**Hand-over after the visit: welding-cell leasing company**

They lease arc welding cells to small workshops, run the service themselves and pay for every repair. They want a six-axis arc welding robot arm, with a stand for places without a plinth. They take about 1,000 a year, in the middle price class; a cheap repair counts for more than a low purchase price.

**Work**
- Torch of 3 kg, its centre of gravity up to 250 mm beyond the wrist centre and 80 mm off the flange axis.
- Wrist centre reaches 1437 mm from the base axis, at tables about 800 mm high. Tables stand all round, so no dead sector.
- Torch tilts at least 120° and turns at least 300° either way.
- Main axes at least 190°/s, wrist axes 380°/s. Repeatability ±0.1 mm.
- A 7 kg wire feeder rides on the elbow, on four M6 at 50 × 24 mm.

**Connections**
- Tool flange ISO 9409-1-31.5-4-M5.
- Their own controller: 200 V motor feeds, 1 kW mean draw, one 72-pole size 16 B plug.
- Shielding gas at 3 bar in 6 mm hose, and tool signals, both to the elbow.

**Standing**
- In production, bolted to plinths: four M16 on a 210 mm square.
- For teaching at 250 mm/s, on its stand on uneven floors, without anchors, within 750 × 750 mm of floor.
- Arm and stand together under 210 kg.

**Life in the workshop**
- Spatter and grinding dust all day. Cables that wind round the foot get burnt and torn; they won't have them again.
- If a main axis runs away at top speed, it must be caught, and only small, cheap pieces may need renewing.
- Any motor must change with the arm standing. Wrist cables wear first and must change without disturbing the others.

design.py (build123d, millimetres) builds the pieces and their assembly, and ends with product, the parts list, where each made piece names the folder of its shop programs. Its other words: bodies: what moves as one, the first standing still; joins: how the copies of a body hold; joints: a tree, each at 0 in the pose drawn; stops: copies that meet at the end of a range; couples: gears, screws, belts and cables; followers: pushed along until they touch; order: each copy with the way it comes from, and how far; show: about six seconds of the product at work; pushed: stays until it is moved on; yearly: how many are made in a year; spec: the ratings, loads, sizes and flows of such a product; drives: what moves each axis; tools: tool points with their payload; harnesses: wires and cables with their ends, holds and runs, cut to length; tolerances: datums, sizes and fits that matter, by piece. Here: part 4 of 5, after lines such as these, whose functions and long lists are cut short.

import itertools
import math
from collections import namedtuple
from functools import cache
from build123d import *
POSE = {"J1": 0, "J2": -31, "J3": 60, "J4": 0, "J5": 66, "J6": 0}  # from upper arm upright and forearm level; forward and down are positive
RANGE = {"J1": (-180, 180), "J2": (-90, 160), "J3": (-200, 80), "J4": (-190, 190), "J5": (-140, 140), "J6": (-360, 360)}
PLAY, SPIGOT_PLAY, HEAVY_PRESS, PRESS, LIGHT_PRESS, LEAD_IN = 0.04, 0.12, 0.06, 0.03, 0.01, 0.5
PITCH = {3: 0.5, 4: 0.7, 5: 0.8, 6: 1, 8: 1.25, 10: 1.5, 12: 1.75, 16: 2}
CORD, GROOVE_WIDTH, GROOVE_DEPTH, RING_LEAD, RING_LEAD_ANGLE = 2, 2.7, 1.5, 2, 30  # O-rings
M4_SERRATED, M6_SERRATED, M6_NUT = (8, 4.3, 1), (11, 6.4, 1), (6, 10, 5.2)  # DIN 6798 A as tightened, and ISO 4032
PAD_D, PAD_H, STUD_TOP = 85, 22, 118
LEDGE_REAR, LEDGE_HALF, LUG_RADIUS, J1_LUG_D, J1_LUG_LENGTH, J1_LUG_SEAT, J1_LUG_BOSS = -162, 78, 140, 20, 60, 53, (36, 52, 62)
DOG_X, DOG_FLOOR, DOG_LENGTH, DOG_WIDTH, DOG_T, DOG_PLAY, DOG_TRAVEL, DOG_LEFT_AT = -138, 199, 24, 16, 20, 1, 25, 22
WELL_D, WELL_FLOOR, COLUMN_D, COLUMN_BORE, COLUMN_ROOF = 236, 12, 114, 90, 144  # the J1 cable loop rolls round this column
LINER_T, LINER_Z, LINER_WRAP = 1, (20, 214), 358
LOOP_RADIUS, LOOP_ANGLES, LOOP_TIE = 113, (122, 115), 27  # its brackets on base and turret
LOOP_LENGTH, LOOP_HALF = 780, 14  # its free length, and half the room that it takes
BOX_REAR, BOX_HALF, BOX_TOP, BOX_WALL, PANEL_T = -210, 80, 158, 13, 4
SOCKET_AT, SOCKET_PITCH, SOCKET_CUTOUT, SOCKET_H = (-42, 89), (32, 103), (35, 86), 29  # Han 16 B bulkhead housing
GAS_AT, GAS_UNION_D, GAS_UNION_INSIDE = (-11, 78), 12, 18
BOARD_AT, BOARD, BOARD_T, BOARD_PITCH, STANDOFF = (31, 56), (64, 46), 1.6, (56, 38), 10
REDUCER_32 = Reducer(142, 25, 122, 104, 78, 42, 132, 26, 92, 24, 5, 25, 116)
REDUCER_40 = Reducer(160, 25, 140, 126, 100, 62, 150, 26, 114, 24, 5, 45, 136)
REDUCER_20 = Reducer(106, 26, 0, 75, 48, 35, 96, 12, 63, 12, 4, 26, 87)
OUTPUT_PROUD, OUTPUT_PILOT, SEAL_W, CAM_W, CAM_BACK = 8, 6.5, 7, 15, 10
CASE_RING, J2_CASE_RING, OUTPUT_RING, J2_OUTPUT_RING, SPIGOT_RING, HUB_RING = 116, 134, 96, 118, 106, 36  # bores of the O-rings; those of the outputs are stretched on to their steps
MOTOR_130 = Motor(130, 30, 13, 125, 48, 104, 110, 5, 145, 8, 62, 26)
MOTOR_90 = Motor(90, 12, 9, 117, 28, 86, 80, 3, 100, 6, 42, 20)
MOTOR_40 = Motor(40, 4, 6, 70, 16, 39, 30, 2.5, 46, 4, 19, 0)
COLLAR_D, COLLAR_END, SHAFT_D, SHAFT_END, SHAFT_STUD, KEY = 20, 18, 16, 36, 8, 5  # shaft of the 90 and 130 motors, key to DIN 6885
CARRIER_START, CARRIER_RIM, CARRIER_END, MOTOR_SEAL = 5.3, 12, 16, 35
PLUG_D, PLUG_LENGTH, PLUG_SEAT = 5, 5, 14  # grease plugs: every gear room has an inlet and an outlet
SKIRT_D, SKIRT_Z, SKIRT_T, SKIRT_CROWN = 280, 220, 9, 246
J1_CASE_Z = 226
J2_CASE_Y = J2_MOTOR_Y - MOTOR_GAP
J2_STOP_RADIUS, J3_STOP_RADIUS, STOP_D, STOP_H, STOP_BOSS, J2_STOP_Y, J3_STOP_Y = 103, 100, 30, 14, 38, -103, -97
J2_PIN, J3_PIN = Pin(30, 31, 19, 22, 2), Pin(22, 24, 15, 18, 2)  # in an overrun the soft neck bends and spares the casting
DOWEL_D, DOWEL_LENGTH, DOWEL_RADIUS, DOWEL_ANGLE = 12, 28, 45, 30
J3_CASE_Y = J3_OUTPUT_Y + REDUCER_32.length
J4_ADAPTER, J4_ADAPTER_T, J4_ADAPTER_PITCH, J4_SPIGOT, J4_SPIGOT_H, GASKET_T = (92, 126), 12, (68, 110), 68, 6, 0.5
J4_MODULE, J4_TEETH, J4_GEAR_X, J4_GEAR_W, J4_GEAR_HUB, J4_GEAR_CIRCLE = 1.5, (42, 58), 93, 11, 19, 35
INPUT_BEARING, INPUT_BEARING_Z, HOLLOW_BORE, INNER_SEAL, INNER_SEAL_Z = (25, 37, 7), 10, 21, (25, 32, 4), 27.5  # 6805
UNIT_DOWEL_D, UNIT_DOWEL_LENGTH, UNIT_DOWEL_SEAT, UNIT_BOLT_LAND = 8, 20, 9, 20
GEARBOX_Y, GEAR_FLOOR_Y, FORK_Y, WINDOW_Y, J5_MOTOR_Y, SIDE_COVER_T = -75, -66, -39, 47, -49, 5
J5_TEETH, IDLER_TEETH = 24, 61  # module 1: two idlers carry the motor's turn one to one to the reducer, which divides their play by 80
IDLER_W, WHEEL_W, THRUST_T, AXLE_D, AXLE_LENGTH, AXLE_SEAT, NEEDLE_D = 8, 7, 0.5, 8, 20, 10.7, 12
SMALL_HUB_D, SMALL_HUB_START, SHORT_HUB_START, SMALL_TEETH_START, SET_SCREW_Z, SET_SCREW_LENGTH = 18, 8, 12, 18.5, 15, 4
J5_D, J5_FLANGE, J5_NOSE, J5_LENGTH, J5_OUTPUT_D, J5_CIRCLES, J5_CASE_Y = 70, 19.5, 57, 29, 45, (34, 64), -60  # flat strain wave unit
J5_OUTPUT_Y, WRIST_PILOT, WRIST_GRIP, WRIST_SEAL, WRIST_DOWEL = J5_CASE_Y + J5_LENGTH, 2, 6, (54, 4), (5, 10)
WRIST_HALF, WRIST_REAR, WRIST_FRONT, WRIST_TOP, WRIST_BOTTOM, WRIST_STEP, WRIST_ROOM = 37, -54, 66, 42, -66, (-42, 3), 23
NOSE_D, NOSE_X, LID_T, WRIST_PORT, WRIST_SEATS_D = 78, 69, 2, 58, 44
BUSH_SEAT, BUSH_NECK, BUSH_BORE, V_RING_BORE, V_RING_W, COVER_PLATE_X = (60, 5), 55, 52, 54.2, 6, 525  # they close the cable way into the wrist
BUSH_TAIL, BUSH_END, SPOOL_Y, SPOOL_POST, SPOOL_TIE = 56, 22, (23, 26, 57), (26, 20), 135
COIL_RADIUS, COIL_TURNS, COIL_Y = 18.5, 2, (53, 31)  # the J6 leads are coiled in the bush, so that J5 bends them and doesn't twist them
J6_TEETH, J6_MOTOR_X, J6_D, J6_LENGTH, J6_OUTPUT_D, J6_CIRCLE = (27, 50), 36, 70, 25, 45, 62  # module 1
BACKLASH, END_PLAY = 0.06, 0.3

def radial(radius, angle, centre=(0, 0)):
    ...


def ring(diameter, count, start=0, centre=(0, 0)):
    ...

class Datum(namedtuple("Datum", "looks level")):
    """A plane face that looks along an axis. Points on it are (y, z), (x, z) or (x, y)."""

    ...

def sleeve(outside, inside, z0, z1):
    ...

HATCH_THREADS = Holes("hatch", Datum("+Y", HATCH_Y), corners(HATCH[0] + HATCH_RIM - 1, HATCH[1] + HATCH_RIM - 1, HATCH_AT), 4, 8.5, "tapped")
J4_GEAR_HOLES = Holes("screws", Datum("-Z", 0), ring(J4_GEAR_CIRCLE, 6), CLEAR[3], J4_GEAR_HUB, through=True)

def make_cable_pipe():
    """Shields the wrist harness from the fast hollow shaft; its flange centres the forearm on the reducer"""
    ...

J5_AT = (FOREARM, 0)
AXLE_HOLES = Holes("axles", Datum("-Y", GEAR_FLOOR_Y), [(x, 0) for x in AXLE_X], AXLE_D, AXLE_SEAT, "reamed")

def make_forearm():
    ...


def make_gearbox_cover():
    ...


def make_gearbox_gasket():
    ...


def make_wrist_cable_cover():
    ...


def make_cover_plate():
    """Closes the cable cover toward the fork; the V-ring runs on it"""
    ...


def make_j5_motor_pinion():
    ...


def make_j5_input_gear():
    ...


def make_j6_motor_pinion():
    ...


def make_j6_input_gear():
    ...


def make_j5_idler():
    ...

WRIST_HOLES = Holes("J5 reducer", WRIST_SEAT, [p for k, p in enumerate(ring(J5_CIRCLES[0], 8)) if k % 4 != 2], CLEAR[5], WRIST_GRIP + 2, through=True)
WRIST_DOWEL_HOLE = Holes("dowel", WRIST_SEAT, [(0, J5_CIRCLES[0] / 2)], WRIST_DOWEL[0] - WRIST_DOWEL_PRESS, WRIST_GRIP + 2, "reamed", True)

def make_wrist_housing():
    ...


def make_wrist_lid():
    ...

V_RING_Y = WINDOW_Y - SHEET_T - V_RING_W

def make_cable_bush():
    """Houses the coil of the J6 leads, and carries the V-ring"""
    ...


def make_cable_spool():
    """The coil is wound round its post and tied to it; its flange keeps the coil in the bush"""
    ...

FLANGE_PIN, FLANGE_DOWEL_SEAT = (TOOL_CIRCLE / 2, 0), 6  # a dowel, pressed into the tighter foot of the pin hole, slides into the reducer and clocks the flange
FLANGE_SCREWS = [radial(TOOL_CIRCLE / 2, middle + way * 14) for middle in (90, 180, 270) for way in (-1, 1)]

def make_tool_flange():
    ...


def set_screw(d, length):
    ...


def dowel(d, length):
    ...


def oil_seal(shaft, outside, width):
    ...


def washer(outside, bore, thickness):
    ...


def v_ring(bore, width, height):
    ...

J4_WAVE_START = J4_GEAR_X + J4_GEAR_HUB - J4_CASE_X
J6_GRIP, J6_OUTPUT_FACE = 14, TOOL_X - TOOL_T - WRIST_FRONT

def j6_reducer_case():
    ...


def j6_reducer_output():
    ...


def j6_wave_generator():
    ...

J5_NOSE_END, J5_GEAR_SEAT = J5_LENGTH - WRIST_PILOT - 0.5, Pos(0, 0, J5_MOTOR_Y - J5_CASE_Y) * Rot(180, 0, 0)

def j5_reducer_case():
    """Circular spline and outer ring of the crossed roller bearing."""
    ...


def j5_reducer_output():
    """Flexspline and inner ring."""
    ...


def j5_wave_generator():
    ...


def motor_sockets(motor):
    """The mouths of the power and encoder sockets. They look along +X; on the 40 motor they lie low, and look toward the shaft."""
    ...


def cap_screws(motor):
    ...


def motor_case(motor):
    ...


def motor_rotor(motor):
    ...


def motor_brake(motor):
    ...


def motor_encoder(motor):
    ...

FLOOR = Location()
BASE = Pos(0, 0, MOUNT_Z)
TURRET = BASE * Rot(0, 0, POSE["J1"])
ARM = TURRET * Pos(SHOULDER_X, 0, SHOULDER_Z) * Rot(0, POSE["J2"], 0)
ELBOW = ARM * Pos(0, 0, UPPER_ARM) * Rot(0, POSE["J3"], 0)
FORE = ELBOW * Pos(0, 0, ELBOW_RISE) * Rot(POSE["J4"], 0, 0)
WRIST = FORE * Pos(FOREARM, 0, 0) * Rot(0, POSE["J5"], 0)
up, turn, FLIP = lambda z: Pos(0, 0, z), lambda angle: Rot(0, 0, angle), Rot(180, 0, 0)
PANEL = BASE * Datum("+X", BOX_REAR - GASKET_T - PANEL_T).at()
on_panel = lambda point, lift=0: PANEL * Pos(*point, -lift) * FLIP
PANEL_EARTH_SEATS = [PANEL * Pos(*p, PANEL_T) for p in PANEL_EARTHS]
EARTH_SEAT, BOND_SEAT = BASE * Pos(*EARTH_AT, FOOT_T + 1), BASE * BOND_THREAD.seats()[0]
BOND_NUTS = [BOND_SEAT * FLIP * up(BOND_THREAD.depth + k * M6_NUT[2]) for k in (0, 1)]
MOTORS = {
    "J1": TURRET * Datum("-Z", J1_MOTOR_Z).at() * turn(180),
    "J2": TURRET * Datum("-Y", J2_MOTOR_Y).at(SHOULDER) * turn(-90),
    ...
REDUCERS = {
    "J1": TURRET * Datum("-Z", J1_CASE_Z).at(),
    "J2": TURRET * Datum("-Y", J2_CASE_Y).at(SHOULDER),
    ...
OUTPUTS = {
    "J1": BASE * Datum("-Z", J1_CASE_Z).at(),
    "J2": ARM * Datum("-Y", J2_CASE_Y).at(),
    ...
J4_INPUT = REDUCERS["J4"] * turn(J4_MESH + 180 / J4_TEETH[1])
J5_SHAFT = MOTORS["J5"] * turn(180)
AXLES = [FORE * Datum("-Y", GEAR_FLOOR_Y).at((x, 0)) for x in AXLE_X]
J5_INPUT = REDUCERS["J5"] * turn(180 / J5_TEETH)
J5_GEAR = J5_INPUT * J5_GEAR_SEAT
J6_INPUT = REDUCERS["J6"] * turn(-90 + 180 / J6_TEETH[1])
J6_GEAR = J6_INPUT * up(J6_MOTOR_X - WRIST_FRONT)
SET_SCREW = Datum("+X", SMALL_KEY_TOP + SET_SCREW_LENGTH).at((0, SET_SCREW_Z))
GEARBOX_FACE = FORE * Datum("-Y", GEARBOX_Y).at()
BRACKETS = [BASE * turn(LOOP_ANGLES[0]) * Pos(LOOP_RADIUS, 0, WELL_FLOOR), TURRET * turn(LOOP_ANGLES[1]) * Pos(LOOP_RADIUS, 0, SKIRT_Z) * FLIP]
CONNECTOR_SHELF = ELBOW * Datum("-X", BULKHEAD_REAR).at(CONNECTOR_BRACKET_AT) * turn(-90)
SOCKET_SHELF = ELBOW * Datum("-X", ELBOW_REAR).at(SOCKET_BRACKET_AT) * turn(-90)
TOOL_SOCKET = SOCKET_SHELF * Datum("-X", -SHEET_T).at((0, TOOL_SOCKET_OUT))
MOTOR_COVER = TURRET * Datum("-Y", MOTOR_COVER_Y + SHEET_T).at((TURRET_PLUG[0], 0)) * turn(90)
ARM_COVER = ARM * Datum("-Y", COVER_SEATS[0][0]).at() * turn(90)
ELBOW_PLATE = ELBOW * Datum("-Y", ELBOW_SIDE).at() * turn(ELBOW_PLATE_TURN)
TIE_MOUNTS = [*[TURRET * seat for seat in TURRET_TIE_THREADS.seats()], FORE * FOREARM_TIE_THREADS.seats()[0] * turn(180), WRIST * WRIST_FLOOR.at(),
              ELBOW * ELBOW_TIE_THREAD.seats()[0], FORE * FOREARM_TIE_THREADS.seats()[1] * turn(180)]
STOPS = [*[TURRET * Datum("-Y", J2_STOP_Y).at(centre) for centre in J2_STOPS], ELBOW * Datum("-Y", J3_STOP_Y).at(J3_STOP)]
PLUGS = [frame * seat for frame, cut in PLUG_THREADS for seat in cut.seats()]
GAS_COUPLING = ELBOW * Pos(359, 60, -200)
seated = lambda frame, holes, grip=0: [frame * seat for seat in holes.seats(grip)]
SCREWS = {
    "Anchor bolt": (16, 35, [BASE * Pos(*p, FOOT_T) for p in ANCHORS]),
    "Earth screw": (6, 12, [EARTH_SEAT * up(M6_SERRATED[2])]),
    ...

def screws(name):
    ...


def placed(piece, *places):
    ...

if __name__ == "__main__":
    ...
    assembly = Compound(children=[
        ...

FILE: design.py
        OUTPUTS["J4"] * up(REDUCER_20.length) * make_cable_pipe(),  # Cable pipe-1
        FORE * make_forearm(),  # Forearm-1
        GEARBOX_FACE * make_gearbox_gasket(),  # Gearbox gasket-1
        GEARBOX_FACE * up(GASKET_T) * make_gearbox_cover(),  # Gearbox cover-1
        FORE * make_wrist_cable_cover(),  # Wrist cable cover-1
        FORE * Datum("-Y", WINDOW_Y).at() * make_cover_plate(),  # Cover plate-1
        *placed(motor_case(MOTOR_40), MOTORS["J5"], MOTORS["J6"]),  # Motor 40 stator
        *placed(motor_rotor(MOTOR_40), J5_SHAFT, MOTORS["J6"]),  # Motor 40 rotor
        *placed(motor_brake(MOTOR_40), MOTORS["J5"], MOTORS["J6"]),  # Motor 40 brake
        *placed(motor_encoder(MOTOR_40), MOTORS["J5"], MOTORS["J6"]),  # Motor 40 encoder
        J5_SHAFT * make_j5_motor_pinion(),  # J5 motor pinion-1
        *placed(set_screw(3, SET_SCREW_LENGTH), *[hub * SET_SCREW for hub in (J5_SHAFT, MOTORS["J6"], J6_GEAR, J5_GEAR)]),  # Set screw
        *placed(dowel(AXLE_D, AXLE_LENGTH), *[axle * up(-AXLE_HOLES.depth) for axle in AXLES]),  # Gear axle
        *placed(washer(14, AXLE_D + 0.1, THRUST_T), *[axle * up(z) for z in (0, THRUST_T + IDLER_W + END_PLAY) for axle in AXLES]),  # Thrust washer
        *placed(sleeve(NEEDLE_D + PRESS, AXLE_D + PLAY, 0, IDLER_W), *[axle * up(THRUST_T) for axle in AXLES]),  # Needle bearing
        *placed(make_j5_idler(), *[axle * up(THRUST_T) for axle in AXLES]),  # J5 idler
        J5_GEAR * make_j5_input_gear(),  # J5 input gear-1
        REDUCERS["J5"] * j5_reducer_case(),  # Reducer 20 flat case-1
        OUTPUTS["J5"] * j5_reducer_output(),  # Reducer 20 flat output-1
        J5_INPUT * j5_wave_generator(),  # Reducer 20 flat wave generator-1
        REDUCERS["J5"] * up(J5_NOSE_END) * FLIP * oil_seal(J5_OUTPUT_D, *WRIST_SEAL),  # J5 oil seal-1
        *placed(dowel(*WRIST_DOWEL), *seated(WRIST, WRIST_DOWEL_HOLE, -WRIST_DOWEL[1] / 2), OUTPUTS["J6"] * Pos(*FLANGE_PIN, J6_OUTPUT_FACE - FLANGE_DOWEL_SEAT)),  # Wrist dowel
        WRIST * make_wrist_housing(),  # Wrist housing-1
        WRIST * Datum("+X", WRIST_REAR - LID_T).at() * make_wrist_lid(),  # Wrist lid-1
        WRIST * Datum("+Y", 0).at() * make_cable_bush(),  # Cable bush-1
        WRIST * Datum("+Y", 0).at() * turn(90 - SPOOL_TIE) * make_cable_spool(),  # Cable spool-1
        WRIST * Datum("+Y", V_RING_Y).at() * v_ring(V_RING_BORE, V_RING_W, 5),  # V-ring-1
        MOTORS["J6"] * make_j6_motor_pinion(),  # J6 motor pinion-1
        J6_GEAR * make_j6_input_gear(),  # J6 input gear-1
        REDUCERS["J6"] * j6_reducer_case(),  # Reducer 14 case-1
        OUTPUTS["J6"] * j6_reducer_output(),  # Reducer 14 output-1
        J6_INPUT * j6_wave_generator(),  # Reducer 14 wave generator-1
        REDUCERS["J6"] * up(J6_LENGTH) * FLIP * oil_seal(J6_OUTPUT_D, *WRIST_SEAL),  # J6 oil seal-1
        OUTPUTS["J6"] * up(J6_OUTPUT_FACE) * make_tool_flange(),  # Tool flange-1
        *screws("Anchor bolt"),  # Anchor bolt
        *screws("Earth screw"),  # Earth screw
        *screws("Bond stud"),  # Bond stud
        *screws("Panel earth screw"),  # Panel earth screw
        *screws("Panel screw"),  # Panel screw
        *screws("Hatch screw"),  # Hatch screw
        *screws("Socket screw"),  # Socket screw
        *screws("Battery box screw"),  # Battery box screw
        *screws("Battery lid screw"),  # Battery lid screw
        *screws("Board screw"),  # Board screw
        *screws("Bracket screw"),  # Bracket screw
        *screws("Connector bracket screw"),  # Connector bracket screw
        *screws("Socket bracket screw"),  # Socket bracket screw
        *screws("J1 case bolt"),  # J1 case bolt
        *screws("J1 output bolt"),  # J1 output bolt
        *screws("J1 motor bolt"),  # J1 motor bolt
        *screws("J2 case bolt"),  # J2 case bolt
        *screws("J2 output bolt"),  # J2 output bolt
        *screws("J2 motor bolt"),  # J2 motor bolt
        *screws("Upper arm bolt"),  # Upper arm bolt
        *screws("J3 case bolt"),  # J3 case bolt
        *screws("J3 output bolt"),  # J3 output bolt
        *screws("J3 adapter bolt"),  # J3 adapter bolt
        *screws("J3 motor bolt"),  # J3 motor bolt
        *screws("Shaft bolt"),  # Shaft bolt
        *screws("Encoder cap screw"),  # Encoder cap screw
        *screws("J4 motor bolt"),  # J4 motor bolt
        *screws("J4 adapter bolt"),  # J4 adapter bolt
        *screws("J4 case bolt"),  # J4 case bolt
        *screws("J4 output bolt"),  # J4 output bolt
        *screws("J4 gear screw"),  # J4 gear screw
        *screws("Forearm unit bolt"),  # Forearm unit bolt
        *screws("Lobe bolt"),  # Lobe bolt
        *screws("J5 motor screw"),  # J5 motor screw
        *screws("J5 case screw"),  # J5 case screw
        *screws("J5 output screw"),  # J5 output screw
        *screws("Gearbox cover screw"),  # Gearbox cover screw
        *screws("Cable cover screw"),  # Cable cover screw
        *screws("J6 motor screw"),  # J6 motor screw
        *screws("J6 case screw"),  # J6 case screw
        *screws("Tool flange screw"),  # Tool flange screw
        *screws("Wrist lid screw"),  # Wrist lid screw
        *screws("Turret plate bolt"),  # Turret plate bolt
        *screws("Motor cover screw"),  # Motor cover screw
        *screws("Arm cover screw"),  # Arm cover screw
        *screws("Elbow plate screw"),  # Elbow plate screw
        *screws("Tie mount screw"),  # Tie mount screw
    ])

# ================================================================ the product
def point(frame, *local):
    return [round(v, 3) for v in (frame * Pos(*local)).position]


def move(frame, *local):
    return [round(v, 6) for v in (frame * Pos(*local)).position - frame.position]


def way(frame, *local):
    return move(frame, *Vector(local).normalized())


def copies(name, *numbers):
    return [f"{name}-{n}" for n in numbers or range(1, len(SCREWS[name][2]) + 1)]


def first(*names):
    """The one copy of each piece, or all copies of each screw."""
    return [copy for name in names for copy in (copies(name) if name in SCREWS else [name + "-1"])]


def tapped(d, points, z0, z1, male=False):
    return [{"male": male, "d": d, "pitch": PITCH[d], "from": [*p, z0], "to": [*p, z1]} for p in points]


def made(material, finish, *names):
    return {name: {"folder": name.lower().replace(" ", "_"), "material": material, "finish": finish} for name in names}


def bought(name, material, finish, grams=None, threads=None):
    return {"bought": name, "material": material, "finish": finish, **({"grams": grams} if grams else {}), **({"threads": threads} if threads else {})}


def motor_pieces(motor, name, grams):
    label = f"Motor {motor.square}"
    flange = tapped(4, cap_screws(motor), -motor.body, 11 - motor.body) if motor.socket else tapped(motor.bolt, ring(motor.circle, 4, 45), 0, -motor.flange)
    stud = tapped(6, [(0, 0)], SHAFT_END, SHAFT_END + SHAFT_STUD, male=True) if motor.socket else None
    return {f"{label} stator": bought(name, "steel", "black paint", grams[0], flange), f"{label} rotor": bought(name, "steel", "steel", grams[1], stud),
            f"{label} brake": bought(name, "steel", "zinc steel", grams[2]), f"{label} encoder": bought(name, "PBT-GF30", "#b5222b plastic", grams[3])}


def reducer_pieces(size, name, grams, output_threads=None, wave_threads=None):
    parts = zip(("case", "output", "wave generator"), ("blackened steel", "blackened steel", "steel"), grams, (None, output_threads, wave_threads))
    return {f"Reducer {size} {part}": bought(name, "alloy steel 42CrMo4", *rest) for part, *rest in parts}


def stator(square, n):
    return [f"Motor {square} {part}-{n}" for part in ("stator", "brake", "encoder")]


def seal(shaft, outside, width):
    return bought(f"radial shaft oil seal {shaft}x{outside}x{width} NBR", "rubber NBR", "black rubber")


# Liquid thread lock also seals the threads that open into a grease room; it is kept off the earth contacts and the ABS battery box.
EARTH_SCREWS = ("Earth screw", "Bond stud", "Panel earth screw")  # zinc-plated, on serrated washers; their seats are masked from the paint
OTHER_LOCKS = {**dict.fromkeys(EARTH_SCREWS, ""), "Battery lid screw": "", "Battery box screw": " with nylon patch"}
YELLOW, GREY = "#e6b912 paint", "#34363a paint"
PIECES = {
    **made("mild steel S235", GREY, "Floor plate", "Post flange", "Post tube", "Post top", "Connector panel", "Hatch cover"),
    **made("cast iron", GREY, "Base"),
    **made("aluminium A356", YELLOW, "Turret", "Upper arm", "Elbow casing", "J4 housing", "Forearm", "Wrist cable cover", "Wrist housing"),
    **made("aluminium 6061-T6", YELLOW, "J3 adapter", "J4 adapter"),
    **made("aluminium 6061-T6", "aluminium", "Seal carrier", "Cable pipe", "Cable bush", "Cable spool"),
    **made("aluminium 5052-H32", YELLOW, "Gearbox cover", "Wrist lid", "Cover plate"),
    **made("mild steel S235", YELLOW, "Arm cable cover", "Motor cover", "Turret cable plate", "Elbow cable plate", "Socket bracket"),
    **made("mild steel S235", "zinc steel", "Cable bracket", "Connector bracket", "J1 stop dog"),
    **made("steel C45", "blackened steel", "Shoulder hub", "Draw nut", "Hub cover"),
    **made("alloy steel 42CrMo4", "blackened steel", "Tool flange"),
    **made("mild steel S235", "blackened steel", "J3 stop pin", "J2 stop pin"),
    **made("aluminium 1050-H14", "aluminium", "J1 stop slug"),
    **made("PET", "white plastic", "Well liner"),
    **made("case-hardening steel 16MnCr5", "steel", "J4 motor gear", "J4 hollow gear", "J5 motor pinion", "J5 idler", "J5 input gear", "J6 motor pinion", "J6 input gear"),
    **made("card", "#3a3a36 plastic", "J4 gasket", "J4 housing gasket", "Gearbox gasket", "Panel gasket", "Hatch gasket"),  # oil-proof fibre gasket sheet
    **made("FR4", "green plastic", "Encoder board"),
    **motor_pieces(MOTOR_130, "AC servo motor 130 square, 200 V, 1.2 kW, 4.5 N m, 4000 rpm, with 8 N m brake and absolute encoder", (5900, 1900, 1300, 400)),
    **motor_pieces(MOTOR_90, "AC servo motor 90 square, 200 V, 0.5 kW, 1.8 N m, 5000 rpm, with 3 N m brake and absolute encoder", (2200, 900, 500, 200)),
    **motor_pieces(MOTOR_40, "AC servo motor 40 square, 200 V, 100 W, 0.32 N m, 6000 rpm, with shaft seal, 0.32 N m brake and absolute encoder", (370, 110, 70, 40)),
    **reducer_pieces("32 long", "strain wave reducer unit size 32, ratio 100, with Oldham coupling and two-row angular contact main bearing for 1200 N m of tilting moment", (3100, 1700, 700)),
    **reducer_pieces(32, "strain wave reducer unit size 32, ratio 100, with Oldham coupling and crossed roller bearing", (1500, 1150, 550)),
    **reducer_pieces(40, "strain wave reducer unit size 40, ratio 100, with Oldham coupling and crossed roller bearing", (1900, 2400, 950)),
    **reducer_pieces(20, "hollow strain wave reducer unit size 20, ratio 50, with crossed roller bearing", (800, 600, 350), wave_threads=tapped(3, J4_GEAR_HOLES.points, J4_WAVE_START, J4_WAVE_START + 8)),
    **reducer_pieces(14, "strain wave reducer unit size 14, ratio 30, with input shaft and crossed roller bearing", (400, 150, 70), tapped(3, FLANGE_SCREWS, J6_OUTPUT_FACE, J6_OUTPUT_FACE - 7.5)),
    **reducer_pieces("20 flat", "flat strain wave reducer unit size 20, ratio 80, with input shaft and crossed roller bearing", (330, 230, 110), tapped(5, WRIST_HOLES.points, J5_LENGTH, J5_LENGTH - 8)),
    "J4 input bearing inner ring": {"bought": "BEARING 6805"},
    "J4 input bearing outer ring": {"bought": "BEARING 6805"},
    "Needle bearing": bought("drawn cup needle bearing HK0808", "bearing steel 100Cr6", "steel", 3),
    **{name: bought(f"hardened ground dowel pin ISO 8734 {d} m6 x {length}", "bearing steel 100Cr6", "steel") for name, d, length in (
        ("Gear axle", AXLE_D, AXLE_LENGTH), ("Hub dowel", DOWEL_D, DOWEL_LENGTH), ("Forearm unit dowel", UNIT_DOWEL_D, UNIT_DOWEL_LENGTH), ("Wrist dowel", *WRIST_DOWEL), ("J1 stop lug", J1_LUG_D, J1_LUG_LENGTH))},
    "Upper arm washer": {"bought": "ISO7089 M8", "finish": "blackened steel"},
    "Forearm unit washer": {"bought": "ISO7089 M5", "finish": "blackened steel"},
    "Thrust washer": bought("shim washer DIN 988 8x14x0.5", "spring steel", "steel"),
    "Earth washer": bought("serrated lock washer DIN 6798 A 6.4", "spring steel", "zinc steel"),
    "Panel earth washer": bought("serrated lock washer DIN 6798 A 4.3", "spring steel", "zinc steel"),
    "Bond nut": {"bought": "ISO4032 M6"},
    "Circlip": {**bought("circlip DIN 471 25x1.2", "spring steel", "blackened steel"), "flexible": True},
    "Joint oil seal": seal(REDUCER_32.output, REDUCER_32.seal, SEAL_W),
    "J2 oil seal": seal(REDUCER_40.output, REDUCER_40.seal, SEAL_W),
    "J4 oil seal": seal(REDUCER_20.output, REDUCER_20.seal, SEAL_W),
    "J4 input oil seal": seal(*INPUT_BEARING),
    "J4 inner oil seal": seal(*INNER_SEAL),
    "J5 oil seal": seal(J5_OUTPUT_D, *WRIST_SEAL),
    "J6 oil seal": seal(J6_OUTPUT_D, *WRIST_SEAL),
    "Motor oil seal": seal(COLLAR_D, MOTOR_SEAL, SEAL_W),
    **{name: {"bought": f"ORING {bore}x{CORD}"} for name, bore in (("Case O-ring", CASE_RING), ("J2 case O-ring", J2_CASE_RING), ("Output O-ring", OUTPUT_RING),
                                                                    ("J2 output O-ring", J2_OUTPUT_RING), ("Hub O-ring", HUB_RING), ("Spigot O-ring", SPIGOT_RING))},
    "J2 stop buffer": bought(f"polyurethane buffer sleeve {J2_PIN.neck} x {STOP_D} x {STOP_H}, 95 Shore A", "TPU", "black rubber"),
    "J3 stop buffer": bought(f"polyurethane buffer sleeve {J3_PIN.neck} x {STOP_D} x {STOP_H}, 95 Shore A", "TPU", "black rubber"),
    "Grease plug": bought(f"socket screw plug M{PLUG_D} with sealing collar", "steel", "blackened steel", threads=tapped(PLUG_D, [(0, 0)], 0, -PLUG_LENGTH, male=True)),
    "Tie mount": bought("screw-on cable tie mount", "PA6", "white plastic"),
    "V-ring": bought(f"V-ring axial lip seal VA-{BUSH_NECK} NBR", "rubber NBR", "black rubber"),
    "Skirt seal": bought("V-ring axial lip seal VL-250 NBR", "rubber NBR", "black rubber"),
    "Cable sponge": bought("closed-cell CR sponge strip, wrapped between and round the cables", "foam", "black rubber"),
    "Skirt grommet": bought("open oval grommet for a 35 x 67 mm slot", "rubber NBR", "black rubber"),
    "Levelling foot": bought("levelling foot M12, nylon pad 85", "steel", "#d8d4c8 plastic", 260, tapped(12, [(0, 0)], PAD_H + 11, STUD_TOP, male=True)),
    "Foot nut": {"bought": "ISO4032 M12"},
    "Post washer": {"bought": "ISO7089 M12", "finish": "blackened steel"},
    "Post bolt": {"bought": "ISO4017 M12x30 with thread lock", "finish": "blackened steel"},
    "Set screw": {"bought": f"ISO4026 M3x{SET_SCREW_LENGTH} with thread lock"},
    "Standoff": bought("hexagon standoff M3x10, male and female", "brass", "brass", threads=tapped(3, [(0, 0)], 0, -PANEL_T, male=True) + tapped(3, [(0, 0)], STANDOFF, STANDOFF - 7)),
    "Controller socket": bought("heavy-duty bulkhead socket Han 16 B with 72-pole crimp insert, 250 V 10 A", "aluminium A380", "#9a9da0 paint", 300),
    "Controller plug": bought("heavy-duty hood plug Han 16 B, 72 poles, with two glands", "aluminium A380", "#9a9da0 paint", 380),
    "Gas union": bought("push-in bulkhead union for 6 mm hose, M12", "brass", "steel", threads=tapped(12, [(0, 0)], 0, -GAS_UNION_INSIDE, male=True)),
    "Gas coupling": bought("push-in hose plug for the wire feeder's gas inlet", "acetal (POM)", "black plastic"),
    "Gas union nut": bought("lock nut M12 of the bulkhead union", "brass", "steel", threads=tapped(12, [(0, 0)], 0, 4)),
    "Tool socket": bought("M12 8-pole panel feed-through socket, 30 V 2 A", "brass", "steel", 25, tapped(12, [(0, 0)], 0, -9, male=True)),  # its thread and the gas union's are M12 x 1
    "Tool socket nut": bought("lock nut M12 of the feed-through", "brass", "steel", threads=tapped(12, [(0, 0)], 0, 3)),
    "Battery box": bought("panel battery box for four C cells, 6 V", "ABS", "black plastic", 70, tapped(4, [(0, 0)], 4, -6)),
    "Battery lid": bought("lid of the battery box, with contact springs", "ABS", "black plastic", 20),
    "Backup cell": bought("alkaline cell LR14 1.5 V", "steel", "zinc steel", 66),
    **{name: {"bought": f"ISO4762 M{d}x{length}" + OTHER_LOCKS.get(name, " with thread lock"), "finish": "zinc steel" if name in EARTH_SCREWS else "blackened steel"} for name, (d, length, _) in SCREWS.items()},
}

shaft_stack = lambda n: [f"{name}-{n}" for name in ("Draw nut", "Hub cover", "Shaft bolt")]
idler = lambda n: [f"J5 idler-{n}", f"Needle bearing-{n}"]
BODIES = {
    "base": ["Base-1"],
    "J1 dog": ["J1 stop dog-1"],
    "turret": [*first("Turret", "Turret cable plate", "Skirt grommet", "Cable sponge", "Reducer 32 long case", "Joint oil seal", "Reducer 40 case", "J2 oil seal", "Case O-ring", "J2 case O-ring", "J1 case bolt", "J1 motor bolt", "J2 case bolt",
                      "J2 motor bolt", "Turret plate bolt", "J1 stop lug", "Motor cover", "Motor cover screw"),
               *stator(130, 1), *stator(130, 2), *copies("Encoder cap screw", *range(1, 9)), "Cable bracket-2", *copies("Bracket screw", 3, 4), *copies("Grease plug", 1, 6, 7),
               *[copy for name in ("Spigot O-ring", "Seal carrier", "Motor oil seal", "J2 stop buffer", "J2 stop pin", "Tie mount", "Tie mount screw") for copy in copies(name, 1, 2)]],
    "upper arm": [*first("Upper arm", "Shoulder hub", "Arm cable cover", "Reducer 40 output", "J2 output bolt", "Upper arm bolt", "J3 output bolt", "Arm cover screw", "Hub dowel", "J2 output O-ring", "Hub O-ring"),
                  "Reducer 32 output-1", "Output O-ring-2", *copies("Grease plug", 2, 3), *copies("Upper arm washer", *range(1, 10))],
    "elbow": [*first("Elbow casing", "Gas coupling", "Elbow cable plate", "J3 adapter", "J4 adapter", "J4 input bearing outer ring", "J4 housing", "Reducer 20 case", "J4 oil seal", "J4 input oil seal", "J3 case bolt",
                     "J3 adapter bolt", "J3 motor bolt", "J4 motor bolt", "J4 adapter bolt", "J4 case bolt", "Forearm unit bolt", "Lobe bolt", "Elbow plate screw",
                     "J4 housing gasket", "Connector bracket", "Connector bracket screw", "Socket bracket", "Socket bracket screw", "Tool socket", "Tool socket nut"),
              *stator(90, 1), *stator(90, 2), *copies("Encoder cap screw", *range(9, 17)), *copies("J4 gasket", 1, 2), "Reducer 32 case-1", "Joint oil seal-2", "Case O-ring-2", "Spigot O-ring-3",
              *copies("Motor oil seal", 3, 4), *copies("Forearm unit dowel", 1, 2), *copies("Forearm unit washer", *range(1, 9)), *copies("Grease plug", 8, 9, 10),
              "J3 stop buffer-1", "J3 stop pin-1", "Tie mount-5", "Tie mount screw-5"],
    "forearm": [*first("Forearm", "Reducer 20 output", "J4 inner oil seal", "Cable pipe", "Gearbox gasket", "Gearbox cover", "Wrist cable cover", "Cover plate", "Reducer 20 flat case", "J5 oil seal",
                       "J4 output bolt", "J5 motor screw", "J5 case screw", "Gearbox cover screw", "Cable cover screw"),
                *stator(40, 1), *copies("Gear axle", 1, 2), *copies("Thrust washer", 1, 2, 3, 4), *copies("Grease plug", 4, 5), *copies("Tie mount", 3, 6), *copies("Tie mount screw", 3, 6)],
    "wrist": [*first("Wrist housing", "Wrist lid", "Cable bush", "Cable spool", "V-ring", "Reducer 20 flat output", "Wrist dowel", "Reducer 14 case", "J6 oil seal", "J5 output screw", "J6 motor screw",
                     "J6 case screw", "Wrist lid screw"), *stator(40, 2), *copies("Grease plug", 11, 12), "Tie mount-4", "Tie mount screw-4"],
    "flange": [*first("Tool flange", "Reducer 14 output", "Tool flange screw"), "Wrist dowel-2"],
    "J1 rotor": ["Motor 130 rotor-1", "Reducer 32 long wave generator-1", *shaft_stack(1)],
    "J2 rotor": ["Motor 130 rotor-2", "Reducer 40 wave generator-1", *shaft_stack(2)],
    "J3 rotor": ["Motor 90 rotor-1", "Reducer 32 wave generator-1", *shaft_stack(3)],
    "J4 rotor": ["Motor 90 rotor-2", *first("J4 motor gear", "J4 input bearing inner ring", "Circlip"), *shaft_stack(4)],
    "J4 input": first("Reducer 20 wave generator", "J4 hollow gear", "J4 gear screw"),
    "J5 rotor": ["Motor 40 rotor-1", "J5 motor pinion-1", "Set screw-1"],
    **{f"J5 idler {n}": idler(n) for n in (1, 2)},
    "J5 input": ["Reducer 20 flat wave generator-1", "J5 input gear-1", "Set screw-4"],
    "J6 rotor": ["Motor 40 rotor-2", "J6 motor pinion-1", "Set screw-2"],
    "J6 input": ["Reducer 14 wave generator-1", "J6 input gear-1", "Set screw-3"],
}


def hinge(name, on, moves, frame, axis=(0, 0, 1)):
    limits = {"range": [end - POSE[name] for end in RANGE[name]]} if name in RANGE else {}
    return {"name": name, "type": "hinge", "on": on, "moves": moves, "at": point(frame, 0, 0, 0), "axis": way(frame, *axis), **limits}


DOG_RANGE = [side * DOG_TRAVEL - DOG_LEFT_AT for side in (-1, 1)]
JOINTS = [
    hinge("J1", "base", "turret", TURRET * up(J1_CASE_Z - 15)),
    hinge("J2", "turret", "upper arm", ARM * Pos(0, J2_CASE_Y - 25, 0), (0, 1, 0)),
    hinge("J3", "upper arm", "elbow", ELBOW * Pos(0, J3_CASE_Y - 15, 0), (0, 1, 0)),
    hinge("J4", "elbow", "forearm", REDUCERS["J4"] * up(15)),
    hinge("J5", "forearm", "wrist", REDUCERS["J5"] * up(20)),
    hinge("J6", "wrist", "flange", REDUCERS["J6"] * up(15)),
    *[hinge(f"{axis} rotor", body, f"{axis} rotor", MOTORS[axis]) for axis, body in zip(MOTORS, ("turret", "turret", "elbow", "elbow", "forearm", "wrist"))],
    hinge("J4 input", "elbow", "J4 input", J4_INPUT),
    *[hinge(f"J5 idler {n}", "forearm", f"J5 idler {n}", axle * up(IDLER_W / 2)) for n, axle in enumerate(AXLES, 1)],
    hinge("J5 input", "forearm", "J5 input", J5_INPUT),
    hinge("J6 input", "wrist", "J6 input", J6_INPUT),
    {"name": "J1 dog", "type": "slide", "on": "base", "moves": "J1 dog", "at": point(BASE, DOG_X, DOG_LEFT_AT, DOG_FLOOR + 3), "axis": way(BASE, 0, 1, 0), "range": DOG_RANGE},
]


def couple(follows, drive, ratio, follower, driver):
    return {"follows": follows, "drive": drive, "ratio": ratio, "between": [follower, driver], **({"unit": True} if "Reducer" in driver else {})}


mesh = lambda counts: -counts[1] / counts[0]
COUPLES = [
    couple("J1 rotor", "J1", 101, "Reducer 32 long wave generator-1", "Reducer 32 long output-1"),
    couple("J2 rotor", "J2", -101, "Reducer 40 wave generator-1", "Reducer 40 output-1"),
    couple("J3 rotor", "J3", 101, "Reducer 32 wave generator-1", "Reducer 32 output-1"),
    couple("J4 input", "J4", 51, "Reducer 20 wave generator-1", "Reducer 20 output-1"),
    couple("J4 rotor", "J4 input", mesh(J4_TEETH), "J4 motor gear-1", "J4 hollow gear-1"),
    couple("J5 input", "J5", -80, "Reducer 20 flat wave generator-1", "Reducer 20 flat output-1"),
    couple("J5 idler 2", "J5 input", J5_TEETH / IDLER_TEETH, "J5 idler-2", "J5 input gear-1"),
    couple("J5 idler 1", "J5 idler 2", -1, "J5 idler-1", "J5 idler-2"),
    couple("J5 rotor", "J5 idler 1", -IDLER_TEETH / J5_TEETH, "J5 motor pinion-1", "J5 idler-1"),
    couple("J6 input", "J6", 31, "Reducer 14 wave generator-1", "Reducer 14 output-1"),
    couple("J6 rotor", "J6 input", mesh(J6_TEETH), "J6 motor pinion-1", "J6 input gear-1"),
]
MOTOR_COPIES = {"J1": (130, 1), "J2": (130, 2), "J3": (90, 1), "J4": (90, 2), "J5": (40, 1), "J6": (40, 2)}
motor_part = lambda axis, part: "Motor {} {part}-{}".format(*MOTOR_COPIES[axis], part=part)
RATINGS = {"J1": (178, 433, 225), "J2": (345, 738, 215), "J3": (140, 400, 225), "J4": (33, 73, 425), "J5": (17, 45, 425), "J6": (4, 9, 625)}  # N m rated and peak, degrees a second
DRIVES = [{"joint": axis, "by": [motor_part(axis, "stator"), motor_part(axis, "rotor")], "rated": rated, "peak": peak, "speed": speed, "brake": True} for axis, (rated, peak, speed) in RATINGS.items()]

JOINS = [
    ["Post tube-1", "Post flange-1", "weld"], ["Post top-1", "Post tube-1", "weld"],  # MAG fillets all round
    # The oil seals' rubber jackets are oversize as sold, and drawn at their nominal size
    *[[inner, outer, "press"] for inner, outer in (
        ("Joint oil seal-1", "Reducer 32 long case-1"), ("Joint oil seal-2", "Reducer 32 case-1"), ("J2 oil seal-1", "Reducer 40 case-1"), ("J4 oil seal-1", "J4 housing-1"),
        ("J4 input oil seal-1", "Elbow casing-1"), ("J5 oil seal-1", "Reducer 20 flat case-1"), ("J6 oil seal-1", "Reducer 14 case-1"), ("Motor oil seal-1", "Seal carrier-1"),
        ("Motor oil seal-2", "Seal carrier-2"), ("Motor oil seal-3", "J3 adapter-1"), ("Motor oil seal-4", "Motor 90 stator-2"), ("J4 inner oil seal-1", "Reducer 20 output-1"),
        ("J2 stop pin-1", "Turret-1"), ("J2 stop pin-2", "Turret-1"), ("J3 stop pin-1", "Elbow casing-1"), ("Cable bush-1", "Wrist housing-1"), ("J4 motor gear-1", "J4 input bearing inner ring-1"))],
    ["Skirt grommet-1", "Turret-1", "glue"], ["Cable sponge-1", "Skirt grommet-1", "glue"],  # contact adhesive
    ["Well liner-1", "Base-1", "glue"],  # acrylic transfer tape on the painted wall
    *[[slug, "Base-1", "glue"] for slug in copies("J1 stop slug", 1, 2)],  # silicone keeps each against its end of the slot
    ["Controller plug-1", "Controller socket-1", "snap"],  # two levers latch past centre over the hood's pins
    ["J4 input bearing outer ring-1", "J4 adapter-1", "glue"], ["Cable spool-1", "Cable bush-1", "glue"],  # retaining compound
    *[[f"Gear axle-{n}", "Forearm-1", "press"] for n in (1, 2)],  # a light drive fit with retaining compound, shut in by the cover
    *[[*idler(n)[::-1], "press"] for n in (1, 2)],
    ["Hub dowel-1", "Shoulder hub-1", "glue"],  # driven in with retaining compound
    *[[pin, seat, "press"] for pin, seat in (("J1 stop lug-1", "Turret-1"), ("Forearm unit dowel-1", "Elbow casing-1"), ("Forearm unit dowel-2", "Elbow casing-1"),
                                             ("Wrist dowel-1", "Wrist housing-1"), ("Wrist dowel-2", "Tool flange-1"))],
]


def put(what, frame=None, travel=60):
    """A step: the copies come from the frame's +z side, or from its -z side if the travel is negative."""
    what = (copies(what) if what in SCREWS else [what]) if isinstance(what, str) else what
    return {"put": what, **({"from": way(frame, 0, 0, travel), "travel": abs(travel)} if frame is not None else {})}


def screw_in(name, *numbers, extra=10):
    _, length, seats = SCREWS[name]
    return put(copies(name, *numbers), seats[numbers[0] - 1 if numbers else 0], length + extra)


def group(name, *steps):
    return {"group": name, "steps": list(steps)}


def whole_motor(axis):
    return put([motor_part(axis, part) for part in ("stator", "rotor", "brake", "encoder")])


def capped_motor(axis, n):
    return [whole_motor(axis), screw_in("Encoder cap screw", *range(4 * n - 3, 4 * n + 1), extra=40)]


def stop_steps(axis, n, place):
    name = f"{axis} stop"
    return [group(f"{name} {n}", put(f"{name} pin-{n}"), put(f"{name} buffer-{n}", place, 50)), put(f"@{name} {n}", place, 40)]


def plug_steps(*numbers):
    return [put(f"Grease plug-{n}", PLUGS[n - 1], 60) for n in numbers]


def shaft_steps(axis, n, hub):
    return [put(f"Draw nut-{n}", MOTORS[axis], 30), put(hub, MOTORS[axis]), put(f"Hub cover-{n}", MOTORS[axis], 50), screw_in("Shaft bolt", n, extra=40)]


def carrier_steps(axis, n):
    return [group(f"{axis} seal carrier", put(f"Seal carrier-{n}"), put(f"Motor oil seal-{n}", MOTORS[axis], 20), put(f"Spigot O-ring-{n}", MOTORS[axis], 20)),
            put(f"@{axis} seal carrier", MOTORS[axis])]


def motor_steps(axis, n, hub):
    return [group(f"{axis} motor", *capped_motor(axis, n), *carrier_steps(axis, n), *shaft_steps(axis, n, hub)), put(f"@{axis} motor", MOTORS[axis], -280), screw_in(f"{axis} motor bolt", extra=180)]


def small_gear_steps(gear, hub, n, travel=40):
    return [put(gear, hub, travel), put(f"Set screw-{n}", hub * SET_SCREW, 30)]


def tie_mount_steps(n, travel=30):
    return [put(f"Tie mount-{n}", TIE_MOUNTS[n - 1], travel), screw_in("Tie mount screw", n, extra=travel)]


# Liquid gasket goes under the J5 and J6 motors and reducers, the forearm's root, the cover plate, the wrist's cable cover and its lid; it and the grease are not drawn
ORDER = [
    group("post", put("Post flange-1"), put("Post tube-1", FLOOR), put("Post top-1", FLOOR)),
    put("Floor plate-1"),
    *[step for n in (1, 2, 3, 4) for step in (group(f"foot {n}", put(f"Levelling foot-{n}"), put(f"Foot nut-{n}", FLOOR, 80)), put(f"@foot {n}", FLOOR, -70))],
    put("@post", FLOOR), put(copies("Post washer", 1, 2, 3, 4), FLOOR, 20), put(copies("Post bolt", 1, 2, 3, 4), FLOOR, 40),
    put("Base-1", BASE), screw_in("Anchor bolt", extra=200), put("Earth washer-1", EARTH_SEAT, 200), screw_in("Earth screw", extra=200),
    put("Earth washer-2", BOND_SEAT), screw_in("Bond stud", extra=40), put("Bond nut-1", BOND_NUTS[0], 20), put("Bond nut-2", BOND_NUTS[1], 20), put("Well liner-1", BASE, 220),
    put("Cable bracket-1", BASE, 220), screw_in("Bracket screw", 1, 2, extra=210),
    put(copies("J1 stop slug", 1, 2), BASE, 30), put("J1 stop dog-1", BASE, 30), put("Skirt seal-1", BASE, 30),
    group("turret", put("Turret-1"), put("J1 stop lug-1", TURRET, -40), *stop_steps("J2", 1, STOPS[0]), *stop_steps("J2", 2, STOPS[1]), put("Skirt grommet-1", TURRET, -30),
          group("J1 reducer", put(["Reducer 32 long case-1", "Reducer 32 long output-1"]), put("Joint oil seal-1", REDUCERS["J1"], 20), put("Case O-ring-1", REDUCERS["J1"], -20), put("Output O-ring-1", REDUCERS["J1"], 20)),
          put("@J1 reducer", REDUCERS["J1"]), screw_in("J1 case bolt"), put("Cable bracket-2", BRACKETS[1]), screw_in("Bracket screw", 3, 4, extra=50)),
    put("@turret", BASE, 80), screw_in("J1 output bolt", extra=250),
    group("J2 reducer", put(["Reducer 40 case-1", "Reducer 40 output-1"]), put("J2 oil seal-1", REDUCERS["J2"], 20), put("J2 case O-ring-1", REDUCERS["J2"], -20),
          put("J2 output O-ring-1", REDUCERS["J2"], 20), group("hub", put("Shoulder hub-1"), put("Hub dowel-1", REDUCERS["J2"], 30), put("Hub O-ring-1", REDUCERS["J2"], 20)),
          put("@hub", REDUCERS["J2"], 20), screw_in("J2 output bolt", extra=20)),
    put("@J2 reducer", REDUCERS["J2"], 110), screw_in("J2 case bolt", extra=80),
    put("Turret cable plate-1", TURRET), screw_in("Turret plate bolt"), *tie_mount_steps(1), *tie_mount_steps(2),
    *motor_steps("J1", 1, "Reducer 32 long wave generator-1"), *motor_steps("J2", 2, "Reducer 40 wave generator-1"),
    *plug_steps(1, 6, 7),
    put("Upper arm-1", REDUCERS["J2"]), put(copies("Upper arm washer", *range(1, 10)), REDUCERS["J2"], 30), screw_in("Upper arm bolt", extra=20), *plug_steps(2, 3),
    group("elbow", put("Elbow casing-1"), *stop_steps("J3", 1, STOPS[2]), put(copies("Forearm unit dowel", 1, 2), REDUCERS["J4"], 90), put("J4 input oil seal-1", REDUCERS["J4"], 90),
          group("J3 reducer", put(["Reducer 32 case-1", "Reducer 32 output-1"]), put("Joint oil seal-2", REDUCERS["J3"], 20), put("Case O-ring-2", REDUCERS["J3"], -20), put("Output O-ring-2", REDUCERS["J3"], 20)),
          put("@J3 reducer", REDUCERS["J3"]), screw_in("J3 case bolt"), *plug_steps(8),
          put("Elbow cable plate-1", ELBOW_PLATE), screw_in("Elbow plate screw"), *tie_mount_steps(5), put("Connector bracket-1", CONNECTOR_SHELF, 160), screw_in("Connector bracket screw", extra=150),
          put("Socket bracket-1", SOCKET_SHELF), screw_in("Socket bracket screw", extra=40), put("Tool socket-1", TOOL_SOCKET, 20), put("Tool socket nut-1", TOOL_SOCKET, -20)),
    put("@elbow", REDUCERS["J3"], -60), screw_in("J3 output bolt", extra=200),
    group("J3 motor", *capped_motor("J3", 3),
          group("J3 adapter", put("J3 adapter-1"), put("Motor oil seal-3", MOTORS["J3"], 30), put("Spigot O-ring-3", MOTORS["J3"], 20)),
          put("@J3 adapter", MOTORS["J3"]), screw_in("J3 motor bolt", extra=150), *shaft_steps("J3", 3, "Reducer 32 wave generator-1")),
    put("@J3 motor", MOTORS["J3"], -220), screw_in("J3 adapter bolt", 1, 2, 4, extra=150),
    {"put": ["J3 adapter bolt-3"], "path": [move(ELBOW, 0, 30, 0), move(ELBOW, -60, 0, 0)]},
    group("forearm unit", put("Forearm-1"), put(copies("Gear axle", 1, 2), GEARBOX_FACE),
          group("J5 reducer", put(first("Reducer 20 flat case", "Reducer 20 flat output", "Reducer 20 flat wave generator")), put("J5 oil seal-1", REDUCERS["J5"], 20),
                *small_gear_steps("J5 input gear-1", J5_GEAR, 4)),
          put("@J5 reducer", REDUCERS["J5"], 130), screw_in("J5 case screw", extra=30),
          group("J5 motor", whole_motor("J5"), *small_gear_steps("J5 motor pinion-1", J5_SHAFT, 1)), put("@J5 motor", MOTORS["J5"], -140), screw_in("J5 motor screw", extra=30),
          group("wrist housing", put("Wrist housing-1"), put("Wrist dowel-1", REDUCERS["J5"], -20)),
          put("@wrist housing", REDUCERS["J5"], 110), screw_in("J5 output screw", extra=70), *tie_mount_steps(4, 80),
          group("J6 motor", whole_motor("J6"), *small_gear_steps("J6 motor pinion-1", MOTORS["J6"], 2)), put("@J6 motor", MOTORS["J6"], -130), screw_in("J6 motor screw", extra=50),
          group("J6 reducer", put(first("Reducer 14 case", "Reducer 14 output", "Reducer 14 wave generator")), put("J6 oil seal-1", REDUCERS["J6"], 20),
                *small_gear_steps("J6 input gear-1", J6_GEAR, 3, -40)),
          put("@J6 reducer", REDUCERS["J6"]), screw_in("J6 case screw", extra=20),
          group("tool flange", put("Tool flange-1"), put("Wrist dowel-2", REDUCERS["J6"], -20)), put("@tool flange", REDUCERS["J6"], 20), screw_in("Tool flange screw"), *plug_steps(11, 12),
          put(copies("Thrust washer", 1, 2), GEARBOX_FACE),
          *[step for n in (1, 2) for step in (group(f"idler {n}", put(f"J5 idler-{n}"), put(f"Needle bearing-{n}", GEARBOX_FACE, 20)), put(f"@idler {n}", GEARBOX_FACE))],
          put(copies("Thrust washer", 3, 4), GEARBOX_FACE, 20),
          put("Gearbox gasket-1", GEARBOX_FACE, 20), put("Gearbox cover-1", GEARBOX_FACE, 20), screw_in("Gearbox cover screw"), *plug_steps(4, 5),
          put("Cable bush-1", REDUCERS["J5"], 30), put("Cable spool-1", REDUCERS["J5"], 30), put("V-ring-1", REDUCERS["J5"], 30), put("Cover plate-1", REDUCERS["J5"], 30),
          *tie_mount_steps(3), *tie_mount_steps(6), put("Cable pipe-1", REDUCERS["J4"], -20),
          group("J4 gearing", put("J4 housing-1"), put("J4 oil seal-1", REDUCERS["J4"], -80), put(first("Reducer 20 case", "Reducer 20 output", "Reducer 20 wave generator"), REDUCERS["J4"], -80),
                screw_in("J4 case bolt", extra=50), put("J4 inner oil seal-1", REDUCERS["J4"], 40), *plug_steps(9, 10)),
          put("@J4 gearing", REDUCERS["J4"], -120), screw_in("J4 output bolt", extra=70), put("J4 hollow gear-1", REDUCERS["J4"], -60), screw_in("J4 gear screw", extra=30)),
    put("J4 housing gasket-1", REDUCERS["J4"], 90), put("@forearm unit", REDUCERS["J4"], 120), put(copies("Forearm unit washer", *range(1, 9)), REDUCERS["J4"], 140),
    screw_in("Forearm unit bolt", extra=50), screw_in("Lobe bolt", extra=40),
    group("J4 motor", *capped_motor("J4", 4), put("Motor oil seal-4", MOTORS["J4"]), put("J4 gasket-1", MOTORS["J4"]), put("J4 adapter-1", MOTORS["J4"]), screw_in("J4 motor bolt", extra=150),
          group("J4 motor gear", put("J4 motor gear-1"), put(first("J4 input bearing inner ring", "J4 input bearing outer ring"), MOTORS["J4"], -20), put("Circlip-1", MOTORS["J4"], -20)),
          *shaft_steps("J4", 4, "@J4 motor gear"), put("J4 gasket-2", MOTORS["J4"])),
    put("@J4 motor", MOTORS["J4"], -220), screw_in("J4 adapter bolt"),
    group("panel", put("Connector panel-1"), put("Gas union-1", PANEL, -30), put("Gas union nut-1", PANEL, 30), put(first("Controller socket", "Battery box"), PANEL, -70), screw_in("Socket screw", extra=30),
          put(copies("Panel earth washer", 1, 2, 3), PANEL), screw_in("Panel earth screw", extra=50),
          screw_in("Battery box screw", extra=30), put(copies("Standoff", 1, 2, 3, 4), PANEL), put("Encoder board-1", PANEL), screw_in("Board screw", extra=50), put("Panel gasket-1", PANEL, 70)),
    put("@panel", PANEL, -70), screw_in("Panel screw", extra=30),
    put(copies("Backup cell", 1, 2, 3, 4), PANEL, -80), put("Battery lid-1", PANEL, -40), screw_in("Battery lid screw", extra=30), put("Controller plug-1", PANEL, -30),
    *[put(name, BASE * HATCH_THREADS.side.at(), 30) for name in first("Hatch gasket", "Hatch cover")], screw_in("Hatch screw"),
    put("Cable sponge-1", TURRET, 50), put("Motor cover-1", MOTOR_COVER, -90), screw_in("Motor cover screw"),
    put("Arm cable cover-1", ARM_COVER), screw_in("Arm cover screw"), put("Gas coupling-1", GAS_COUPLING, -20),
    put("Wrist lid-1", REDUCERS["J6"], -20), screw_in("Wrist lid screw"), put("Wrist cable cover-1", GEARBOX_FACE, -40), screw_in("Cable cover screw"),
]

# ================================================================ wiring
# Rails, from the controller's cabinet (left out), through the 72-pole plug on the base:
#   motor phases, 200 V, from its six-axis servo amplifier: J1 and J2 6.5 A, J3 and J4 3 A, J5 and J6 0.9 A;
#   brakes, 24 V, from its brake outputs: J1 and J2 0.9 A, J3 and J4 0.5 A, J5 and J6 0.3 A; they close without power;
#   encoders, 5 V 0.7 A, and one serial pair each to its encoder inputs, by way of the encoder board;
#   tool, 24 V 0.7 A, with the torch's crash sensor, three inputs and two outputs, at the socket behind the elbow;
#   wire feeder (not fitted), 24 V 4 A, with its gas valve and tachometer, on a tail that hangs at the elbow; the welding supply feeds it, here through the same plug
# Each rail is fused at its source. The socket's earth contact, which also earths its housing, is wired to the panel, the panel to the base, and the base to the cabinet.
# The drains of all screened cables end in one ring on a screw of their own in the panel; that of the serial lines goes on through the socket to the cabinet's cable.
# VBAT, 6 V from four C cells through the board's 0.5 A fuse and diode, keeps the encoders' counts while the cabinet is off.
# The stop buttons are on cabinet and pendant: they drop the amplifier's contactors and the brake outputs.
# The main harness has a power cable (U, V, W, PE, brake) and a screened encoder cable for each axis, the tool and feeder cables and the gas hose;
# J1 and J2 are fed by single wires instead, so that no cable in the J1 loop is over 7 across; all lie loose there, side by side;
# the cables of J5 and J6 end at sealed plugs behind the elbow, from which the wrist harness goes on through the forearm.
AXES = list(MOTORS)
MOTOR_FEEDS = {130: ("AWG16 PTFE", 6.5, 0.9, "M23 6"), 90: ("6x0.5", 3, 0.5, "M17 6"), 40: ("6x0.34", 0.9, 0.3, "Micro-Fit 2x3")}  # wire or cable, phase and brake amps, plug


def power_cores(axis):
    _, phase, brake, _ = MOTOR_FEEDS[MOTOR_COPIES[axis][0]]
    return [(f"{axis}_U", "red", phase), (f"{axis}_V", "white", phase), (f"{axis}_W", "black", phase), ("PE", "green-yellow", 0), (f"{axis}_BK+", "brown", brake), (f"{axis}_BK-", "blue", brake)]


def encoder_cores(axis):
    return [(f"{axis}_A", "green", 0.02), (f"{axis}_B", "yellow", 0.02), ("+5V", "red", 0.12), ("GND", "black", 0.12), ("VBAT", "orange", 0.001)]


DRAIN = ("SCREEN", "drain", 0)
encoder_pins = lambda k: (2 * k + 1, 2 * k + 2, 13 + k, 19 + k, 25 + k)
ENCODER_NETS = [net for _, (net, *_) in sorted(pin for k, axis in enumerate(AXES) for pin in zip(encoder_pins(k), encoder_cores(axis)))]
CONTROLLER_CORES = [core for axis in AXES for core in encoder_cores(axis)[:2]] + [("+5V", "red", 0.36)] * 2 + [("GND", "black", 0.36)] * 2
CONTROLLER_NETS = [net for net, *_ in CONTROLLER_CORES]

def cable(kind, cores, start, start_pins, end, end_pin, **size):
    return {"kind": kind, **size, "from": start, "to": end, "cores": [[net, str(a), str(b), colour, amps] for (net, colour, amps), a, b in zip(cores, start_pins, itertools.count(end_pin))]}


def wires(size, cores, start, start_pin, end, end_pin):
    return [[net, f"{start}.{start_pin + k}", f"{end}.{end_pin + k}", f"{size} {colour}", amps] for k, (net, colour, amps) in enumerate(cores)]


def end(on, by, frame, at, out, **more):
    return {**({"on": on} if on else {}), "by": by, "at": point(frame, *at), "out": way(frame, *out), **{key: way(frame, *v) if isinstance(v, tuple) else v for key, v in more.items()}}


def hold(frame, at, along, tie=None, **more):
    return {"at": point(frame, *at), "along": way(frame, *along), **({"tie": tie} if tie else {}), **more}


def led(frame, *points):
    return [point(frame, *p) for p in points]


def motor_ends(axis, motor, **angled):
    power, encoder = motor_sockets(motor)
    return {f"{axis} power": end(motor_part(axis, "stator"), MOTOR_FEEDS[motor.square][3], MOTORS[axis], power, (1, 0, 0), keyed="coded insert", **angled),
            f"{axis} encoder": end(motor_part(axis, "encoder"), "M12 8", MOTORS[axis], encoder, (1, 0, 0), keyed="labelled, and by its length", **angled)}


def wrist_motor_ends(axis):
    return {f"{axis} {name}": end(motor_part(axis, part), by, MOTORS[axis], mouth, (0, 0, 1), row=(0, 1, 0), after=f"{axis} motor pinion-1")
            for name, part, by, mouth in zip(("power", "encoder"), ("stator", "encoder"), (MOTOR_FEEDS[40][3], "JST PHD 6"), motor_sockets(MOTOR_40))}


def elbow_plugs(other, out):
    """The three pairs are strapped down on the bracket; the straps are not drawn"""
    return {name: end("Connector bracket-1", by, CONNECTOR_SHELF, (x, y, 110), (0, 0, -out), row=(0, 1, 0), mates=f"{other}.{name}", keyed="labelled")
            for name, by, x, y in (("wrist power", "Deutsch 12", 8, -20), ("J5 signal", "M8 6", 5.5, 4), ("J6 signal", "M8 6", 5.5, 16))}


def panel_ring(n, out):
    return end(f"Panel earth screw-{n}", "ring M4", PANEL_EARTH_SEATS[n - 1], (0, 0, M4_SERRATED[2]), out, row=(0, 0, 1))


def rolling_loop():
    """Points of the J1 loop: along the liner on the well's floor, up in a half circle, and back under the skirt."""
    radius, low, high = WELL_D / 2 - LINER_T - LOOP_HALF, WELL_FLOOR + LOOP_HALF, SKIRT_Z - LOOP_HALF
    bend = (high - low) / 2
    leg = (LOOP_LENGTH - math.pi * bend) / 2
    half = [(leg * k / 6, low + (LOOP_TIE - LOOP_HALF) * max(math.cos(k * math.pi / 8), 0) ** 2) for k in range(1, 6)] + [radial(bend, angle, (leg, low + bend)) for angle in range(-90, 0, 20)]
    start = sum(LOOP_ANGLES) / 2
    return [point(BASE, *radial(radius, start - math.degrees(along / radius)), z) for along, z in half + [(along, low + high - z) for along, z in half[::-1]]]


def coil():
    """Points of the J6 leads round the J5 axis, from the cable cover down the spool to its tie."""
    sweep, (start, tie) = 360 * COIL_TURNS + 90 - SPOOL_TIE + POSE["J5"], COIL_Y
    spots = [(radial(COIL_RADIUS, 90 - angle, J5_AT), start + (tie - start) * angle / sweep) for angle in range(0, sweep - 30, 45)]
    return [point(FORE, x, y, z) for (x, z), y in spots]


def on_mount(n, radius):
    return hold(TIE_MOUNTS[n - 1], (0, 10.5, 5 + radius), (1, 0, 0), f"Tie mount-{n}")


def flap(plate, blank):
    return plate * list(blank.legs())[-1][2]


def axis_cables(k, axis):
    power, pin, encoder = ("wrist power", 6 * (k - 4) + 1, f"{axis} signal") if k > 3 else (f"{axis} power", 1, f"{axis} encoder")
    feed = [cable(MOTOR_FEEDS[MOTOR_COPIES[axis][0]][0] + " robot cable", power_cores(axis), "socket", itertools.count(6 * k + 1), power, pin)] if k > 1 else []
    return [*feed, cable("5x0.14 screened robot cable", [*encoder_cores(axis), DRAIN], "jackets", itertools.count(6 * k + 1), encoder, 1, d=4.4)]


def single_wires(k, axis):
    cores = power_cores(axis)
    return wires(MOTOR_FEEDS[130][0], cores[:4], "socket", 6 * k + 1, f"{axis} power", 1) + wires("AWG22 PTFE", cores[4:], "socket", 6 * k + 5, f"{axis} power", 5)


def stripped_cores(k, axis):
    """From the end of an encoder cable's jacket its cores go on to the board, and its drain to the ring."""
    pins = [f"encoders.{pin}" for pin in encoder_pins(k)] + ["screens.1"]
    return [[net, f"jackets.{n}", pin, f"0.14 mm2 {colour}", amps] for n, pin, (net, colour, amps) in zip(itertools.count(6 * k + 1), pins, [*encoder_cores(axis), DRAIN])]


TOOL_CORES = [("+24V", "brown", 0.7), ("0V", "blue", 0.7), ("TORCH_CRASH", "red", 0.02), ("RI1", "white", 0.02), ("RI2", "green", 0.02), ("RI3", "yellow", 0.02), ("RO1", "grey", 0.2), ("RO2", "pink", 0.2)]
FEEDER_CORES = [("FEED+", "red 0.75 mm2", 4), ("FEED-", "black 0.75 mm2", 4), ("VALVE+", "brown", 0.4), ("VALVE-", "blue", 0.4), ("TACHO_15V", "orange", 0.05), ("TACHO_0V", "grey", 0.05), ("TACHO_A", "green", 0.02), ("TACHO_B", "yellow", 0.02)]
WIDE_SLEEVE = "grey sleeve 30"
MAIN_HARNESS = {
    "name": "Main", "after": "@J4 motor",
    "ends": {
        "socket": end("Controller socket-1", "heavy-duty 72", on_panel(SOCKET_AT), (0, 0, -8), (0, 0, -1), drawn="Controller socket-1", row=(0, 1, 0), amps=10),
        "lines": {"board": "Encoder board-1", "ref": "J1"},
        "encoders": {"board": "Encoder board-1", "ref": "J2"},
        "jackets": {"by": "strip", "at": point(BASE, -160, 20, 48), "along": way(BASE, 1, -0.4, 0)},
        "panel earth": panel_ring(1, (-1, 0, 0)), "screens": panel_ring(3, (0.3, -1, 0)),
        "gas in": end("Gas union-1", "fitting", on_panel(GAS_AT), (0, 0, -GAS_UNION_INSIDE), (0, 0, -1)),
        "gas out": end("Gas coupling-1", "fitting", GAS_COUPLING, (0, 0, 0), (0, 0, 1), drawn="Gas coupling-1"),
        **motor_ends("J1", MOTOR_130, exit=(0, 1, 0)), **motor_ends("J2", MOTOR_130, exit=(0, -1, 0)), **motor_ends("J3", MOTOR_90, exit=(0, -1, 0)), **motor_ends("J4", MOTOR_90),
        **elbow_plugs("Wrist", -1),
        "tool": end("Tool socket-1", "M12 8", TOOL_SOCKET, (0, 0, -9), (0, 0, -1), keyed="coded insert"),
        "feeder": end(None, "open", ELBOW, (-114, -70, -115), (0.08, 0, 1), body="elbow"),
    },
